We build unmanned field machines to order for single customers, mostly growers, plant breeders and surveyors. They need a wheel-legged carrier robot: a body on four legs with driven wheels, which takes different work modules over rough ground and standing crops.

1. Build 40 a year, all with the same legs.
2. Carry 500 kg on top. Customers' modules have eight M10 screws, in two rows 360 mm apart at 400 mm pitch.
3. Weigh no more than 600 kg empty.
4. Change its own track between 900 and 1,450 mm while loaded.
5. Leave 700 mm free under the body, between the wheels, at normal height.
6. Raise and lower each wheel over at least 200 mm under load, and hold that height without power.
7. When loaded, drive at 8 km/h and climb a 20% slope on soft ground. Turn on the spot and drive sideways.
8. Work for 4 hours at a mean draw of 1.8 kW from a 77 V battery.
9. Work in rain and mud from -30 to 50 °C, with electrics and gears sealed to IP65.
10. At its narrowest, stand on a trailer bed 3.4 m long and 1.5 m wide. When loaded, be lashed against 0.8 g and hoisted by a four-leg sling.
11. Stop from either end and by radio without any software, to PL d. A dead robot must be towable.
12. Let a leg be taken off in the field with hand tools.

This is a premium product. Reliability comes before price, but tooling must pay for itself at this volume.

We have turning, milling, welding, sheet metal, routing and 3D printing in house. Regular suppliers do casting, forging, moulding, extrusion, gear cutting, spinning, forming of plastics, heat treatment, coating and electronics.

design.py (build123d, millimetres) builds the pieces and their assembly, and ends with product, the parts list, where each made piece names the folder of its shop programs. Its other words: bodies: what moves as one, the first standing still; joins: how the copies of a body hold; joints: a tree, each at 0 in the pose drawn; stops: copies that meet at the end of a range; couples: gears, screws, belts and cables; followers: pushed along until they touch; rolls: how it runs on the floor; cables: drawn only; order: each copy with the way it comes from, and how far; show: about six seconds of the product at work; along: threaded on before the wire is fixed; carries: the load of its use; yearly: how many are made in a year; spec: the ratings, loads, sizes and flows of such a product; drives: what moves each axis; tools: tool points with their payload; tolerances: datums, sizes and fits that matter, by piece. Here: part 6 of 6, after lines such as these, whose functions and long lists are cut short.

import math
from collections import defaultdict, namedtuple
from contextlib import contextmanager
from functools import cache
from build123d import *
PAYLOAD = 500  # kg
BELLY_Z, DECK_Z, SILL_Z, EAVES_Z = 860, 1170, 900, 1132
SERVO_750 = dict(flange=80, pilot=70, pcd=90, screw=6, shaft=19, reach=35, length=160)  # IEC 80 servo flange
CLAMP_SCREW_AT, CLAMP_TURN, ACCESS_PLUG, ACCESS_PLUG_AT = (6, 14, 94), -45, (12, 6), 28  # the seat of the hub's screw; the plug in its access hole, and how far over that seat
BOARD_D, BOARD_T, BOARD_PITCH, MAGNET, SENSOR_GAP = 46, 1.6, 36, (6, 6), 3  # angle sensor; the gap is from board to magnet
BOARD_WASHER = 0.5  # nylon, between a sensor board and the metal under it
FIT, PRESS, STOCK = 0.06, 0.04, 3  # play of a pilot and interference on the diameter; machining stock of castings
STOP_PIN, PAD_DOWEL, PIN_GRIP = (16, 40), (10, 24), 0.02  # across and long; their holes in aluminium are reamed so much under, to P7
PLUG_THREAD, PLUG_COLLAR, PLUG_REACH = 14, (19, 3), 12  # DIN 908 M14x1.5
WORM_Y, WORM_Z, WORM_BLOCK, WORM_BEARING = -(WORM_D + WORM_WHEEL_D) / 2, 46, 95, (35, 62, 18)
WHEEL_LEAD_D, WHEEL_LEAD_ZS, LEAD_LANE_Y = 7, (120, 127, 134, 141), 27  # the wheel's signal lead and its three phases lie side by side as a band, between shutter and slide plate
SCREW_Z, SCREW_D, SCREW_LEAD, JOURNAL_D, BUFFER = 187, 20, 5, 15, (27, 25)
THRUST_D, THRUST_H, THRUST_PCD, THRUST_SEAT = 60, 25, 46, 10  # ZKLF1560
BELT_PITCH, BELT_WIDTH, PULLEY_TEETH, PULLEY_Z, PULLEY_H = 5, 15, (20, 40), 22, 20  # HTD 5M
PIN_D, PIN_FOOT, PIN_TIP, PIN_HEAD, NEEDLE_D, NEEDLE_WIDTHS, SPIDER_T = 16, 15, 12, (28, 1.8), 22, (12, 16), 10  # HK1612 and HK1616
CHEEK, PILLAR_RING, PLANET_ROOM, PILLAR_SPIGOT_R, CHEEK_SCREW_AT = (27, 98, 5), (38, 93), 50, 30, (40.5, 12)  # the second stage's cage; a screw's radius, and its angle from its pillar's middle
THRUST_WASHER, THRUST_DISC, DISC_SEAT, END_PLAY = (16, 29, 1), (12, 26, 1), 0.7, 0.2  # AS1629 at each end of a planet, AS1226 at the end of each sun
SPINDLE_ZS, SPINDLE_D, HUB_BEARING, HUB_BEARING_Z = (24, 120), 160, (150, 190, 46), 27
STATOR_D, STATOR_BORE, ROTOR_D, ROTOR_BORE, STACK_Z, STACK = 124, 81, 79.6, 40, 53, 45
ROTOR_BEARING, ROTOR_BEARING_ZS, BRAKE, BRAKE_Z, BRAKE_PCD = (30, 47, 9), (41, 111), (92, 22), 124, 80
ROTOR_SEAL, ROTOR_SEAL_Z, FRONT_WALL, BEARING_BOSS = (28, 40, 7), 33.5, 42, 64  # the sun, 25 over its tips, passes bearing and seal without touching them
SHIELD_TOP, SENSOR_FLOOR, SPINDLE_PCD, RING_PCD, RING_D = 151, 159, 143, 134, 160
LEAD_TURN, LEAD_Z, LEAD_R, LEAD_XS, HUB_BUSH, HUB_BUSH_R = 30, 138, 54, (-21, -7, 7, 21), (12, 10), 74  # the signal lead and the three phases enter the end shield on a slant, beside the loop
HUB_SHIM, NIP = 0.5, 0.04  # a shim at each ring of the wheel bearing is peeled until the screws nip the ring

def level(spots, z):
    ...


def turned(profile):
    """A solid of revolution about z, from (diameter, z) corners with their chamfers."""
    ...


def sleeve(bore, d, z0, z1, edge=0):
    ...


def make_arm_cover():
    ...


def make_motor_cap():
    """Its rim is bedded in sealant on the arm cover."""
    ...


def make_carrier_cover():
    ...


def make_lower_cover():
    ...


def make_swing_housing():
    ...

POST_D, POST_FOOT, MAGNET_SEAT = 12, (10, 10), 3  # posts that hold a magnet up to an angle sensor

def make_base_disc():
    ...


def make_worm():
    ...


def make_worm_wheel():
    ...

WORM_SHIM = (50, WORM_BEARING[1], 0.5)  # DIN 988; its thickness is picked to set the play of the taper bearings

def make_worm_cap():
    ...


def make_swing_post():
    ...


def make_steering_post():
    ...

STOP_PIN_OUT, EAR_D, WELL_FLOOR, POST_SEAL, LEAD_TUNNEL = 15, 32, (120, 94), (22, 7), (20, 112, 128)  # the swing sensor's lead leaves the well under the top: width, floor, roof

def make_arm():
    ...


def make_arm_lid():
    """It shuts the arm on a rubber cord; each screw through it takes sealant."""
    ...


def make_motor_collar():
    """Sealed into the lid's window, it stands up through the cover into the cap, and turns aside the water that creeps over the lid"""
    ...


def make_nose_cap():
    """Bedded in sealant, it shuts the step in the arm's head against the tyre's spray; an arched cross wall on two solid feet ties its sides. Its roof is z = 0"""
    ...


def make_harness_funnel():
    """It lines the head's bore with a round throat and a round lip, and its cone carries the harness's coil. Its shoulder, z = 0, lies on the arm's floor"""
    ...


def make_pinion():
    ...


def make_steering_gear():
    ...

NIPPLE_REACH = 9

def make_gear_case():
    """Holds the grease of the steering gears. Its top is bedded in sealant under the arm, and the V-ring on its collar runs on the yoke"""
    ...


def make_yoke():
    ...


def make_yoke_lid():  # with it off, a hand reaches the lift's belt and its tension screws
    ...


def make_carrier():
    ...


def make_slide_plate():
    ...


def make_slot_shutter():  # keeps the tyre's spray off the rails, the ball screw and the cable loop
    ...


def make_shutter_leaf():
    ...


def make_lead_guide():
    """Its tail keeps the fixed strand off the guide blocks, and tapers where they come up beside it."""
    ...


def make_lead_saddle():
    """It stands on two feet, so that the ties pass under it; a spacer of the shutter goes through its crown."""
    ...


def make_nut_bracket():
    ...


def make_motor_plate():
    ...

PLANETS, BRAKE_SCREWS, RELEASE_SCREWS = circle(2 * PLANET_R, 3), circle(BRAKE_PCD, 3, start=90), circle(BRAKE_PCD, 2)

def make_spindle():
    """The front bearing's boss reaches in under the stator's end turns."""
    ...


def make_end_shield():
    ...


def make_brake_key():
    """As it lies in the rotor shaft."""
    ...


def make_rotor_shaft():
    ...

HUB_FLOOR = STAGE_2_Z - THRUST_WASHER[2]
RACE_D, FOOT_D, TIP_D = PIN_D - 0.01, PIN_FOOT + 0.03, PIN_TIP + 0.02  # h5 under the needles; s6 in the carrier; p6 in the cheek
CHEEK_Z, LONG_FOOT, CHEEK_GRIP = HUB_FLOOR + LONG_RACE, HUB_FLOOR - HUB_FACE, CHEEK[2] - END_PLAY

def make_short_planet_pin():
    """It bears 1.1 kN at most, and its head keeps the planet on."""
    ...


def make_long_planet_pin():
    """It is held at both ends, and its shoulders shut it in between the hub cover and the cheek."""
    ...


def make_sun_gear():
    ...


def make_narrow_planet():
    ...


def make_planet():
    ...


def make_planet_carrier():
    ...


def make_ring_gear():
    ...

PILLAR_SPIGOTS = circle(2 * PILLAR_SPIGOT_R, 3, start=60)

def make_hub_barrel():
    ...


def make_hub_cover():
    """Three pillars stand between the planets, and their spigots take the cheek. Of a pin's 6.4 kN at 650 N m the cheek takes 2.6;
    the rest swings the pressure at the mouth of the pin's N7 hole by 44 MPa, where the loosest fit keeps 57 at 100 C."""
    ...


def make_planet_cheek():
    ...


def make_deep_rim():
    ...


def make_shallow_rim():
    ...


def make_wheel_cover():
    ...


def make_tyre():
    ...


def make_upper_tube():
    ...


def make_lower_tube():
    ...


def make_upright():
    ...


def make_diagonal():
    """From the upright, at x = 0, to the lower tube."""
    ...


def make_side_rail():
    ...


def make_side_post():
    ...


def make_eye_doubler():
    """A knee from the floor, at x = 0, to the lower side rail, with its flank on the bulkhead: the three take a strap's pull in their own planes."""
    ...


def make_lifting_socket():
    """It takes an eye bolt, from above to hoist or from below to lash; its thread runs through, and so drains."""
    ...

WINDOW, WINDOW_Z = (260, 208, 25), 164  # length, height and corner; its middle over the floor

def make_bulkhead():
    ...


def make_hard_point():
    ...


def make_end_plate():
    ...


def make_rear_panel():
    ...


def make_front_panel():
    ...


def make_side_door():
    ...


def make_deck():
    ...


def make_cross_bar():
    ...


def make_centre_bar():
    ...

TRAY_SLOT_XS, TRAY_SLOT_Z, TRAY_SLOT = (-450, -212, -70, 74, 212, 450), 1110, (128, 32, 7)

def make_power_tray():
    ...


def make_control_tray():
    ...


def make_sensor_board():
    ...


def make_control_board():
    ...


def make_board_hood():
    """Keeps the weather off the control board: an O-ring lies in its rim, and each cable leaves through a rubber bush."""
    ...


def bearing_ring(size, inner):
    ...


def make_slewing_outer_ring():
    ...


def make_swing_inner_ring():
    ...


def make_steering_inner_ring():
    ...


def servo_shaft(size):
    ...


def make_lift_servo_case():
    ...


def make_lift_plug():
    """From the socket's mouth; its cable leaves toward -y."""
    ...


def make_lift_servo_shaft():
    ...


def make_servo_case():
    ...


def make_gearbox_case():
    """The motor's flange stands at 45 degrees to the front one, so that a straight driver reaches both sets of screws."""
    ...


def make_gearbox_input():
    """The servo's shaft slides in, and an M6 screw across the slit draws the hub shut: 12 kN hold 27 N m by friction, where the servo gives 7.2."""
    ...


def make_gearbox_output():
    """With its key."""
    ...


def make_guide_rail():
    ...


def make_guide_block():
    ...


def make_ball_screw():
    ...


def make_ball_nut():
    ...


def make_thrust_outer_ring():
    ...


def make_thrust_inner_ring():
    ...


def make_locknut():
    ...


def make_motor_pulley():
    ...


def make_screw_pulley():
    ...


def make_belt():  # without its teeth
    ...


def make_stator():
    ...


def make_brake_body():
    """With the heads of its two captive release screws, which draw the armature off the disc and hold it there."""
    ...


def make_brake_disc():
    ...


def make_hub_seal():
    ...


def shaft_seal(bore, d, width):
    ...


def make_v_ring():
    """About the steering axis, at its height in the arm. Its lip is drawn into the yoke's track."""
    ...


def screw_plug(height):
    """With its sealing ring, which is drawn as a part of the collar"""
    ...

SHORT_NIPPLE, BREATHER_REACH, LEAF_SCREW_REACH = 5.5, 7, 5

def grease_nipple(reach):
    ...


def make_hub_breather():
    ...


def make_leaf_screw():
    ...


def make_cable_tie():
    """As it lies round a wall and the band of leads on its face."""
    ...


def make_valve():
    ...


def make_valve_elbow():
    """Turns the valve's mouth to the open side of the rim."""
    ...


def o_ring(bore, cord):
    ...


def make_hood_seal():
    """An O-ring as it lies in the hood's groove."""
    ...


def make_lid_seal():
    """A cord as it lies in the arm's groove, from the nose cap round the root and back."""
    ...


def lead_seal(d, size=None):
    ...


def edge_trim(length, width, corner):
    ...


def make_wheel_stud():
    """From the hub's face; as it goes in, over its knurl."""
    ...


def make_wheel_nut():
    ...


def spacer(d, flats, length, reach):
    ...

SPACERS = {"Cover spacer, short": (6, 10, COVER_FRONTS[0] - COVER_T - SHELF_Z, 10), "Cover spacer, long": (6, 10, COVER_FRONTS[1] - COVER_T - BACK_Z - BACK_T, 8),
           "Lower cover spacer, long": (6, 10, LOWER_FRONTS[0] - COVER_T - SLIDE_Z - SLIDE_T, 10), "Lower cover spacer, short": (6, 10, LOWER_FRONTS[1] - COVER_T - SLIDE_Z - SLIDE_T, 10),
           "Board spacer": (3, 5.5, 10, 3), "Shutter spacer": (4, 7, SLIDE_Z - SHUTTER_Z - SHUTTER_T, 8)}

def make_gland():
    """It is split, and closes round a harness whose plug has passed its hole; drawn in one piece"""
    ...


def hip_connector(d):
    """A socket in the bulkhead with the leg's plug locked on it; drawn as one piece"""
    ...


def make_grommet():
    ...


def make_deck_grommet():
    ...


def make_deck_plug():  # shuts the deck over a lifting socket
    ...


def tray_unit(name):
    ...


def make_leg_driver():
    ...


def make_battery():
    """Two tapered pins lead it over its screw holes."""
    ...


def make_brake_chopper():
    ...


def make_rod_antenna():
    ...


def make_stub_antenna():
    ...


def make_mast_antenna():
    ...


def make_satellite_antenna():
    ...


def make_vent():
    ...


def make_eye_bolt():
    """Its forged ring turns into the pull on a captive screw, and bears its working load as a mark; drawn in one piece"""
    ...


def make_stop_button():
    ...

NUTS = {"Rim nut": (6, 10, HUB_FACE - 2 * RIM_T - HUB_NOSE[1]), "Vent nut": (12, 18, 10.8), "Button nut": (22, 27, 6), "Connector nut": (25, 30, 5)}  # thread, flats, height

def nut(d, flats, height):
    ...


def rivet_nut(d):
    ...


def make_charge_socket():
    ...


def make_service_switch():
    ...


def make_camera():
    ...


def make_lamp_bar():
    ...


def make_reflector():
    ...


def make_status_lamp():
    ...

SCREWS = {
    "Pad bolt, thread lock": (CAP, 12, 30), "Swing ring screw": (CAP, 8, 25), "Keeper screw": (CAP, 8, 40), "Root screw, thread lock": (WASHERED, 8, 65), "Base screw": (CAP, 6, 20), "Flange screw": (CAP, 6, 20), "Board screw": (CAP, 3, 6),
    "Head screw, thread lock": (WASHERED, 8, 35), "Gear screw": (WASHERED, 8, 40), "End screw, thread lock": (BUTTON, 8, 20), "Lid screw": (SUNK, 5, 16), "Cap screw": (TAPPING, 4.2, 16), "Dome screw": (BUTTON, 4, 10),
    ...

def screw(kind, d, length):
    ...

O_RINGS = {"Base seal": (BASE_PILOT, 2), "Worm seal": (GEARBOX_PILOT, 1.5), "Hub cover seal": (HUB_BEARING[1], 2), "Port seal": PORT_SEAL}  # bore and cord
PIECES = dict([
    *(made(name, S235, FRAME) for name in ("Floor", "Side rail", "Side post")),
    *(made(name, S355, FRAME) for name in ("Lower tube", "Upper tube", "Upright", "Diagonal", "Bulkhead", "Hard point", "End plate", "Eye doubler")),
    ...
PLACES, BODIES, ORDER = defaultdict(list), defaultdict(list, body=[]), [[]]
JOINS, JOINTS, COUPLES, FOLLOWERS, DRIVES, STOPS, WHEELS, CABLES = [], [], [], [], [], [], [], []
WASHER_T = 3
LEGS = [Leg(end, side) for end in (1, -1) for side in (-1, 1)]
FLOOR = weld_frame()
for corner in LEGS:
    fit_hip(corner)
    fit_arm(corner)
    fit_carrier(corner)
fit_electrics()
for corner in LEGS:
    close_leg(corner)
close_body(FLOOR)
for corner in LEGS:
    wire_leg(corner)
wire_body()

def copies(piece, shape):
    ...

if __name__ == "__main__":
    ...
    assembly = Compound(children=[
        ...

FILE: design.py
        *copies("Side rail", make_side_rail()),  # Side rail
        *copies("Side post", make_side_post()),  # Side post
        *copies("Lower tube", make_lower_tube()),  # Lower tube
        *copies("Upper tube", make_upper_tube()),  # Upper tube
        *copies("Upright", make_upright()),  # Upright
        *copies("Diagonal", make_diagonal()),  # Diagonal
        *copies("Bulkhead", make_bulkhead()),  # Bulkhead
        *copies("Hard point", make_hard_point()),  # Hard point
        *copies("End plate", make_end_plate()),  # End plate
        *copies("Eye doubler", make_eye_doubler()),  # Eye doubler
        *copies("Lifting socket", make_lifting_socket()),  # Lifting socket
        *copies("Deck", make_deck()),  # Deck
        *copies("Side door", make_side_door()),  # Side door
        *copies("Rear panel", make_rear_panel()),  # Rear panel
        *copies("Front panel", make_front_panel()),  # Front panel
        *copies("Power tray", make_power_tray()),  # Power tray
        *copies("Control tray", make_control_tray()),  # Control tray
        *copies("Cross bar", make_cross_bar()),  # Cross bar
        *copies("Centre bar", make_centre_bar()),  # Centre bar
        *copies("Control board", make_control_board()),  # Control board
        *copies("Sensor board", make_sensor_board()),  # Sensor board
        *copies("Board hood", make_board_hood()),  # Board hood
        *copies("Gear case", make_gear_case()),  # Gear case
        *copies("Slot shutter", make_slot_shutter()),  # Slot shutter
        *copies("Swing housing", make_swing_housing()),  # Swing housing
        *copies("Base disc", make_base_disc()),  # Base disc
        *copies("Worm", make_worm()),  # Worm
        *copies("Worm wheel", make_worm_wheel()),  # Worm wheel
        *copies("Worm cap", make_worm_cap()),  # Worm cap
        *copies("Swing post", make_swing_post()),  # Swing post
        *copies("Steering post", make_steering_post()),  # Steering post
        *copies("Arm", make_arm()),  # Arm
        *copies("Arm lid", make_arm_lid()),  # Arm lid
        *copies("Arm cover", make_arm_cover()),  # Arm cover
        *copies("Motor cap", make_motor_cap()),  # Motor cap
        *copies("Pinion", make_pinion()),  # Pinion
        *copies("Steering gear", make_steering_gear()),  # Steering gear
        *copies("Yoke", make_yoke()),  # Yoke
        *copies("Yoke lid", make_yoke_lid()),  # Yoke lid
        *copies("Carrier", make_carrier()),  # Carrier
        *copies("Slide plate", make_slide_plate()),  # Slide plate
        *copies("Nut bracket", make_nut_bracket()),  # Nut bracket
        *copies("Motor plate", make_motor_plate()),  # Motor plate
        *copies("Carrier cover", make_carrier_cover()),  # Carrier cover
        *copies("Lower cover", make_lower_cover()),  # Lower cover
        *copies("Spindle", make_spindle()),  # Spindle
        *copies("End shield", make_end_shield()),  # End shield
        *copies("Rotor shaft", make_rotor_shaft()),  # Rotor shaft
        *copies("Sun gear", make_sun_gear()),  # Sun gear
        *copies("Planet", make_planet()),  # Planet
        *copies("Planet carrier", make_planet_carrier()),  # Planet carrier
        *copies("Ring gear", make_ring_gear()),  # Ring gear
        *copies("Hub barrel", make_hub_barrel()),  # Hub barrel
        *copies("Hub cover", make_hub_cover()),  # Hub cover
        *copies("Deep rim", make_deep_rim()),  # Deep rim
        *copies("Shallow rim", make_shallow_rim()),  # Shallow rim
        *copies("Wheel cover", make_wheel_cover()),  # Wheel cover
        *copies("Planet, narrow", make_narrow_planet()),  # Planet, narrow
        *copies("Planet cheek", make_planet_cheek()),  # Planet cheek
        *copies("Shutter leaf", make_shutter_leaf()),  # Shutter leaf
        *copies("Motor collar", make_motor_collar()),  # Motor collar
        *copies("Nose cap", make_nose_cap()),  # Nose cap
        *copies("Harness funnel", make_harness_funnel()),  # Harness funnel
        *copies("Lead guide", make_lead_guide()),  # Lead guide
        *copies("Lead saddle", make_lead_saddle()),  # Lead saddle
        *copies("Tyre", make_tyre()),  # Tyre
        *copies("Tyre valve", make_valve()),  # Tyre valve
        *copies("Valve elbow", make_valve_elbow()),  # Valve elbow
        *copies("Wheel stud", make_wheel_stud()),  # Wheel stud
        *copies("Wheel nut", make_wheel_nut()),  # Wheel nut
        *copies("Rim nut", nut(*NUTS["Rim nut"])),  # Rim nut
        *copies("Base seal", o_ring(*O_RINGS["Base seal"])),  # Base seal
        *copies("Worm seal", o_ring(*O_RINGS["Worm seal"])),  # Worm seal
        *copies("Hub cover seal", o_ring(*O_RINGS["Hub cover seal"])),  # Hub cover seal
        *copies("Hood seal", make_hood_seal()),  # Hood seal
        *copies("Lead seal 4", lead_seal(4)),  # Lead seal 4
        *copies("Lead seal 5", lead_seal(5)),  # Lead seal 5
        *copies("Lead seal 7", lead_seal(7)),  # Lead seal 7
        *copies("Lead seal 14", lead_seal(14)),  # Lead seal 14
        *copies("Edge trim", edge_trim(*TRAY_SLOT)),  # Edge trim
        *copies("Window trim", edge_trim(*WINDOW)),  # Window trim
        *copies("Board washer", turned(sleeve(3.2, 7, 0, BOARD_WASHER))),  # Board washer
        *copies("Worm shim", turned(sleeve(*WORM_SHIM[:2], 0, WORM_SHIM[2]))),  # Worm shim
        *copies("Brake key", make_brake_key()),  # Brake key
        *copies("Pulley key", make_brake_key()),  # Pulley key
        *copies("Pulley spacer", turned(sleeve(JOURNAL_D + FIT, 25, 0, PULLEY_Z + THRUST_SEAT - THRUST_H, 0.3))),  # Pulley spacer
        *copies("Stop pin", turned(sleeve(0, STOP_PIN[0] + 0.02, 0, STOP_PIN[1], 1.5))),  # Stop pin
        *copies("Pad dowel", turned(sleeve(0, PAD_DOWEL[0] + 0.015, 0, PAD_DOWEL[1], 1.2))),  # Pad dowel
        *copies("Post seal", shaft_seal(POST_D, *POST_SEAL)),  # Post seal
        *copies("V-ring", make_v_ring()),  # V-ring
        *copies("Drain plug", screw_plug(PLUG_COLLAR[1])),  # Drain plug
        *copies("Filler plug", screw_plug(8)),  # Filler plug
        *copies("Grease nipple", grease_nipple(NIPPLE_REACH)),  # Grease nipple
        *copies("Block nipple", grease_nipple(SHORT_NIPPLE)),  # Block nipple
        *copies("Hub breather", make_hub_breather()),  # Hub breather
        *copies("Rotor seal", shaft_seal(*ROTOR_SEAL)),  # Rotor seal
        *copies("Lid seal", make_lid_seal()),  # Lid seal
        *copies("Hub lead seal", lead_seal(WHEEL_LEAD_D, HUB_BUSH)),  # Hub lead seal
        *copies("Cable tie", make_cable_tie()),  # Cable tie
        *copies("Leaf screw", make_leaf_screw()),  # Leaf screw
        *copies("Lift plug", make_lift_plug()),  # Lift plug
        *copies("Swing outer ring", make_slewing_outer_ring()),  # Swing outer ring
        *copies("Swing inner ring", make_swing_inner_ring()),  # Swing inner ring
        *copies("Steering outer ring", make_slewing_outer_ring()),  # Steering outer ring
        *copies("Steering inner ring", make_steering_inner_ring()),  # Steering inner ring
        *copies("Servo case", make_servo_case()),  # Servo case
        *copies("Servo shaft", servo_shaft(SERVO_750)),  # Servo shaft
        *copies("Swing gearbox case", make_gearbox_case()),  # Swing gearbox case
        *copies("Swing gearbox input", make_gearbox_input()),  # Swing gearbox input
        *copies("Swing gearbox output", make_gearbox_output()),  # Swing gearbox output
        *copies("Steering gearbox case", make_gearbox_case()),  # Steering gearbox case
        *copies("Steering gearbox input", make_gearbox_input()),  # Steering gearbox input
        *copies("Steering gearbox output", make_gearbox_output()),  # Steering gearbox output
        *copies("Access plug", turned(sleeve(0, ACCESS_PLUG[0] + 0.6, -ACCESS_PLUG[1], 0, 0.8))),  # Access plug
        *copies("Worm bearing inner ring", bearing_ring(WORM_BEARING, True)),  # Worm bearing inner ring
        *copies("Worm bearing outer ring", bearing_ring(WORM_BEARING, False)),  # Worm bearing outer ring
        *copies("Guide rail", make_guide_rail()),  # Guide rail
        *copies("Guide block", make_guide_block()),  # Guide block
        *copies("Ball screw", make_ball_screw()),  # Ball screw
        *copies("Ball nut", make_ball_nut()),  # Ball nut
        *copies("Thrust bearing outer ring", make_thrust_outer_ring()),  # Thrust bearing outer ring
        *copies("Thrust bearing inner ring", make_thrust_inner_ring()),  # Thrust bearing inner ring
        *copies("Locknut", make_locknut()),  # Locknut
        *copies("Buffer", turned(sleeve(SCREW_D - 0.5, BUFFER[0], 0, BUFFER[1]))),  # Buffer
        *copies("End washer", turned(sleeve(8.4, 28, 0, WASHER_T))),  # End washer
        *copies("Lift servo case", make_lift_servo_case()),  # Lift servo case
        *copies("Lift servo shaft", make_lift_servo_shaft()),  # Lift servo shaft
        *copies("Motor pulley", make_motor_pulley()),  # Motor pulley
        *copies("Screw pulley", make_screw_pulley()),  # Screw pulley
        *copies("Belt", make_belt()),  # Belt
        *copies("Wheel stator", make_stator()),  # Wheel stator
        *copies("Wheel rotor", turned(sleeve(ROTOR_BORE, ROTOR_D, 0, STACK, 0.5))),  # Wheel rotor
        *copies("Wheel brake body", make_brake_body()),  # Wheel brake body
        *copies("Wheel brake disc", make_brake_disc()),  # Wheel brake disc
        *copies("Rotor bearing inner ring", bearing_ring(ROTOR_BEARING, True)),  # Rotor bearing inner ring
        *copies("Rotor bearing outer ring", bearing_ring(ROTOR_BEARING, False)),  # Rotor bearing outer ring
        *copies("Hub bearing inner ring", bearing_ring(HUB_BEARING, True)),  # Hub bearing inner ring
        *copies("Hub bearing outer ring", bearing_ring(HUB_BEARING, False)),  # Hub bearing outer ring
        *copies("Hub seal", make_hub_seal()),  # Hub seal
        *copies("Needle bearing", turned(sleeve(PIN_D + 0.025, NEEDLE_D, 0, NEEDLE_WIDTHS[1], 0.3))),  # Needle bearing
        *copies("Needle bearing, narrow", turned(sleeve(PIN_D + 0.025, NEEDLE_D, 0, NEEDLE_WIDTHS[0], 0.3))),  # Needle bearing, narrow
        *copies("Planet pin, short", make_short_planet_pin()),  # Planet pin, short
        *copies("Planet pin, long", make_long_planet_pin()),  # Planet pin, long
        *copies("Planet washer", turned(sleeve(THRUST_WASHER[0] + 0.1, THRUST_WASHER[1], 0, THRUST_WASHER[2]))),  # Planet washer
        *copies("Sun washer", turned(sleeve(*THRUST_DISC[:2], 0, THRUST_DISC[2]))),  # Sun washer
        *copies("Inner shim", turned(sleeve(HUB_BEARING[0] + 0.1, RING_D, 0, HUB_SHIM))),  # Inner shim
        *copies("Outer shim", turned(sleeve(178, HUB_BEARING[1] - 0.2, 0, HUB_SHIM))),  # Outer shim
        *copies("Dowel", turned(sleeve(0, 8, 0, 20, 0.6))),  # Dowel
        *copies("Magnet", turned(sleeve(0, MAGNET[0], 0, MAGNET[1], 0.2))),  # Magnet
        *copies("Vent nut", nut(*NUTS["Vent nut"])),  # Vent nut
        *copies("Deck grommet", make_deck_grommet()),  # Deck grommet
        *copies("Deck plug", make_deck_plug()),  # Deck plug
        *copies("Cover spacer, short", spacer(*SPACERS["Cover spacer, short"])),  # Cover spacer, short
        *copies("Cover spacer, long", spacer(*SPACERS["Cover spacer, long"])),  # Cover spacer, long
        *copies("Lower cover spacer, long", spacer(*SPACERS["Lower cover spacer, long"])),  # Lower cover spacer, long

        *copies("Lower cover spacer, short", spacer(*SPACERS["Lower cover spacer, short"])),  # Lower cover spacer, short
        *copies("Board spacer", spacer(*SPACERS["Board spacer"])),  # Board spacer
        *copies("Shutter spacer", spacer(*SPACERS["Shutter spacer"])),  # Shutter spacer
        *copies("Rivet nut M5", rivet_nut(5)),  # Rivet nut M5
        *copies("Rivet nut M8", rivet_nut(8)),  # Rivet nut M8
        *copies("Rivet nut M10", rivet_nut(10)),  # Rivet nut M10
        *copies("Leg connector", hip_connector(14)),  # Leg connector
        *copies("Steering connector", hip_connector(12)),  # Steering connector
        *copies("Connector nut", nut(*NUTS["Connector nut"])),  # Connector nut
        *copies("Cable gland", make_gland()),  # Cable gland
        *copies("Grommet", make_grommet()),  # Grommet
        *copies("Battery", make_battery()),  # Battery
        *copies("Brake chopper", make_brake_chopper()),  # Brake chopper
        *copies("Safety relay", tray_unit("Safety relay")),  # Safety relay
        *copies("Hip driver", tray_unit("Hip driver")),  # Hip driver
        *copies("Leg driver", make_leg_driver()),  # Leg driver
        *copies("Contactor", tray_unit("Contactor")),  # Contactor
        *copies("Fuse block", tray_unit("Fuse block")),  # Fuse block
        *copies("Converter", tray_unit("Converter")),  # Converter
        *copies("Computer", tray_unit("Computer")),  # Computer
        *copies("Receiver", tray_unit("Receiver")),  # Receiver
        *copies("Rod antenna", make_rod_antenna()),  # Rod antenna
        *copies("Stub antenna", make_stub_antenna()),  # Stub antenna
        *copies("Mast antenna", make_mast_antenna()),  # Mast antenna
        *copies("Satellite antenna", make_satellite_antenna()),  # Satellite antenna
        *copies("Vent", make_vent()),  # Vent
        *copies("Eye bolt", make_eye_bolt()),  # Eye bolt
        *copies("Stop button", make_stop_button()),  # Stop button
        *copies("Button nut", nut(*NUTS["Button nut"])),  # Button nut
        *copies("Charge socket", make_charge_socket()),  # Charge socket
        *copies("Service switch", make_service_switch()),  # Service switch
        *copies("Camera", make_camera()),  # Camera
        *copies("Lamp bar", make_lamp_bar()),  # Lamp bar
        *copies("Reflector", make_reflector()),  # Reflector
        *copies("Status lamp", make_status_lamp()),  # Status lamp
        *copies("Pad bolt, thread lock", screw(*SCREWS["Pad bolt, thread lock"])),  # Pad bolt, thread lock
        *copies("Swing ring screw", screw(*SCREWS["Swing ring screw"])),  # Swing ring screw
        *copies("Keeper screw", screw(*SCREWS["Keeper screw"])),  # Keeper screw
        *copies("Case screw", screw(*SCREWS["Case screw"])),  # Case screw
        *copies("Shutter screw, thread lock", screw(*SCREWS["Shutter screw, thread lock"])),  # Shutter screw, thread lock
        *copies("Base screw", screw(*SCREWS["Base screw"])),  # Base screw
        *copies("Flange screw", screw(*SCREWS["Flange screw"])),  # Flange screw
        *copies("Board screw", screw(*SCREWS["Board screw"])),  # Board screw
        *copies("Gear screw", screw(*SCREWS["Gear screw"])),  # Gear screw
        *copies("End screw, thread lock", screw(*SCREWS["End screw, thread lock"])),  # End screw, thread lock
        *copies("Lid screw", screw(*SCREWS["Lid screw"])),  # Lid screw
        *copies("Cap screw", screw(*SCREWS["Cap screw"])),  # Cap screw
        *copies("Dome screw", screw(*SCREWS["Dome screw"])),  # Dome screw
        *copies("Panel screw, thread lock", screw(*SCREWS["Panel screw, thread lock"])),  # Panel screw, thread lock
        *copies("Unit screw, nylon patch", screw(*SCREWS["Unit screw, nylon patch"])),  # Unit screw, nylon patch
        *copies("Arm cover screw", screw(*SCREWS["Arm cover screw"])),  # Arm cover screw
        *copies("Yoke bolt", screw(*SCREWS["Yoke bolt"])),  # Yoke bolt
        *copies("Guide screw", screw(*SCREWS["Guide screw"])),  # Guide screw
        *copies("Bracket screw", screw(*SCREWS["Bracket screw"])),  # Bracket screw
        *copies("Thrust screw", screw(*SCREWS["Thrust screw"])),  # Thrust screw
        *copies("Mount screw, thread lock", screw(*SCREWS["Mount screw, thread lock"])),  # Mount screw, thread lock
        *copies("Tension screw, thread lock", screw(*SCREWS["Tension screw, thread lock"])),  # Tension screw, thread lock
        *copies("Cover screw", screw(*SCREWS["Cover screw"])),  # Cover screw
        *copies("Spindle screw", screw(*SCREWS["Spindle screw"])),  # Spindle screw
        *copies("Ring screw", screw(*SCREWS["Ring screw"])),  # Ring screw
        *copies("Hub screw", screw(*SCREWS["Hub screw"])),  # Hub screw
        *copies("Brake screw", screw(*SCREWS["Brake screw"])),  # Brake screw
        *copies("Hood screw", screw(*SCREWS["Hood screw"])),  # Hood screw
        *copies("Rim screw, thread lock", screw(*SCREWS["Rim screw, thread lock"])),  # Rim screw, thread lock
        *copies("Wheel cover screw, thread lock", screw(*SCREWS["Wheel cover screw, thread lock"])),  # Wheel cover screw, thread lock
        *copies("Bar screw", screw(*SCREWS["Bar screw"])),  # Bar screw
        *copies("Battery screw, thread lock", screw(*SCREWS["Battery screw, thread lock"])),  # Battery screw, thread lock
        *copies("Lamp screw", screw(*SCREWS["Lamp screw"])),  # Lamp screw
        *copies("Fitting screw", screw(*SCREWS["Fitting screw"])),  # Fitting screw
        *copies("Deck screw, thread lock", screw(*SCREWS["Deck screw, thread lock"])),  # Deck screw, thread lock
        *copies("Root screw, thread lock", screw(*SCREWS["Root screw, thread lock"])),  # Root screw, thread lock
        *copies("Head screw, thread lock", screw(*SCREWS["Head screw, thread lock"])),  # Head screw, thread lock
        *copies("Block screw", screw(*SCREWS["Block screw"])),  # Block screw
        *copies("Cheek screw, thread lock", screw(*SCREWS["Cheek screw, thread lock"])),  # Cheek screw, thread lock
        *copies("Lead guide screw", screw(*SCREWS["Lead guide screw"])),  # Lead guide screw
        *copies("Clamp screw", screw(*SCREWS["Clamp screw"])),  # Clamp screw
        *copies("Port seal", o_ring(*O_RINGS["Port seal"])),  # Port seal
    ])


def stance(left, right):
    """The arms of each side swung out so far, with the wheels kept straight."""
    return {leg(axis): sign * (left if leg.side < 0 else right) for leg in LEGS for axis, sign in (("swing", 1), ("steer", -1))}


def cage_seats(spots, z, d, size, position=0.015):
    return [{"at": list(at), "d": d, "size": size, "position": position} for at in level(spots, z)]


product = {
    "name": "Wheel-legged modular field robot",
    "yearly": 40,
    "pieces": PIECES,
    "bodies": dict(BODIES),
    "joins": JOINS,
    "joints": JOINTS,
    "stops": STOPS,
    "couples": COUPLES,
    "followers": FOLLOWERS,
    "drives": DRIVES,
    "rolls": {"along": [1, 0, 0], "wheels": WHEELS},
    "tools": [{"on": "Deck-1", "at": [0, 0, DECK_Z], "payload_kg": PAYLOAD}],
    "carries": [{"on": ["Deck-1"], "newtons": round(PAYLOAD * 9.81)}],
    # To lash it: a strap from each outer eye under the belly toward its end of the bed, and one from each inner eye across to the far side, all 45 degrees or less from level.
    #   Where two straps cross, hook one 150 ahead of its eye and the other 150 behind, so that they don't rub.
    # To hoist it: pull the deck plugs, move four of the eyes to the lifting sockets under them, and keep the sling's four legs within 30 degrees of upright. Never hoist by the belly.
    # Rails
    #   77 V, 400 A: battery > service switch > main fuse > two contactors in series > a 125 A fuse for each leg, and one for the brake chopper; 70 mm2 cores.
    #     The four wheels draw 406 A at full torque and speed, and all sixteen drives 680 A; the drivers allow that for 5 s, and 75 A a leg steadily.
    #     The battery's data lead (CAN) gives the computer its charge, cell temperatures, current limits and insulation alarm. Its alarm lead (6 cores) goes to the fuse block:
    #     one contact, in the charge relay's coil, stops charging at 95 % or below 0 C; two more lie in the stop chain, and open on a fault before its own protection does.
    #     What a full or cold battery can't take back, the chopper burns. The computer reads the resistor's thermistor by the warning lead, and slows the robot as it warms;
    #     the thermostat's two contacts lie in the stop chain by the cut-out lead, and close the brakes before the resistor is spent.
    #   77 V, ahead of the contactors: 10 A fuse > converter; 63 A fuse > charge relay > charge socket, which is dead until the charger's plug bridges its pilot contacts.
    #   24 V, 6 A: converter > control board > safety relay and contactor coils (0.3 A), four lamp bars (1 A), computer (2 A) > receiver and camera.
    # Each leg: the supply cable (2 x 16 mm2) feeds its hip driver, which passes power, through an 80 A slow fuse, on to the leg driver in the leg harness (2 x 10 mm2, CAN, two STO pairs).
    #   Both harnesses unplug at the bulkhead, so a leg comes off at its root screws.
    #   swing motor, brake, encoder: hip driver, channel 1 (40 A peak), by the swing cable.
    #   steering motor, brake, encoder: hip driver, channel 2 (40 A peak), by the steering harness (3 x 2.5 mm2, 11 pairs); both angle sensors and the status lamp branch off at that motor's plug.
    #   lift motor, brake, encoder: leg driver, channel 2 (30 A peak), by the lift cable.
    #   wheel motor: leg driver, channel 1 (120 A peak), by three screened single cores of 6 mm2; rotor sensor (6 cores), brake (2) and thermistor (2) by the screened signal lead (5 pairs).
    #     All four are PUR drag-chain leads for -40 C.
    # Stopping needs no software: each stop button, the radio stop and the charge relay has two contacts, one in each channel of the safety relay. It drops both STO lines at once,
    # so that all spring brakes close, and then each contactor by its own output; it restarts only if both mirror contacts show them open.
    # The fuse block puts the battery's and the chopper's contacts in series with the charge relay's, and the pilot cable takes them to the safety relay.
    # To tow a dead robot: chock it, take off the covers of each leg and the two plugs behind the hub, and turn in the brake's release screws with a 3 mm key. The planets turn backward freely.
    #   Straighten a wheel that stands askew first: jack it up, draw its leg's steering plug from the bulkhead, open the steering brake with the robot's release lead and a 24 V battery,
    #   turn the wheel by hand, and take the lead off again, so that the brake holds it.
    # CAN and STO run from the control board through the four hip drivers. Each antenna has its coaxial lead to the receiver. Nothing has a fan.
    "cables": CABLES,
    # The cage's six seats are cut in one holding on each of its two pieces, and gauged on every one. The cover's pin holes are N7, the pins' feet s6.
    "tolerances": {"Hub cover": {"general": "ISO 2768-mK", "features": [*cage_seats(PLANETS, HUB_FLOOR - LONG_FOOT / 2, PIN_FOOT - 0.01, [-0.013, 0.005]),
                                                                        *cage_seats(PILLAR_SPIGOTS, CHEEK_Z + CHEEK_GRIP / 2, PIN_TIP, "h8", 0.03)]},
                   "Planet cheek": {"general": "ISO 2768-mK", "features": cage_seats(PLANETS + PILLAR_SPIGOTS, CHEEK[2] / 2, PIN_TIP, "H7")},
                   "Planet pin, long": {"general": "ISO 2768-fH", "features": [{"at": [FOOT_D / 2, 0, -LONG_FOOT / 2], "size": [-0.002, 0.009]}]}},
    "order": ORDER[0],
    "show": [{"move": {"roll": 700}, "seconds": 0.8},
             {"move": {"roll": 1500, **stance(50, 50)}, "seconds": 1.1},
             {"move": {"roll": 2100, **stance(50, -10)}, "seconds": 0.9},
             {"move": {"roll": 2400, "rear left lift": -135}, "seconds": 0.6},
             {"move": {"roll": 2700, "rear left lift": 0}, "seconds": 0.5},
             {"move": {"roll": 3000, "front left lift": -135}, "seconds": 0.6},
             {"move": {"roll": 3300, "front left lift": 0}, "seconds": 0.5},
             {"move": {"roll": 3900, **stance(0, 0)}, "seconds": 0.9},
             {"move": {leg("steer"): 75 * leg.hand for leg in LEGS}, "seconds": 0.8}],
    "spec": {"grams": 600000, "size": [2865, 1787, 1650], "volts": 77, "watts": 1800, "ip": 65, "run_hours": 4, "use": "vehicle, outdoor", "celsius": [-30, 50]},
}
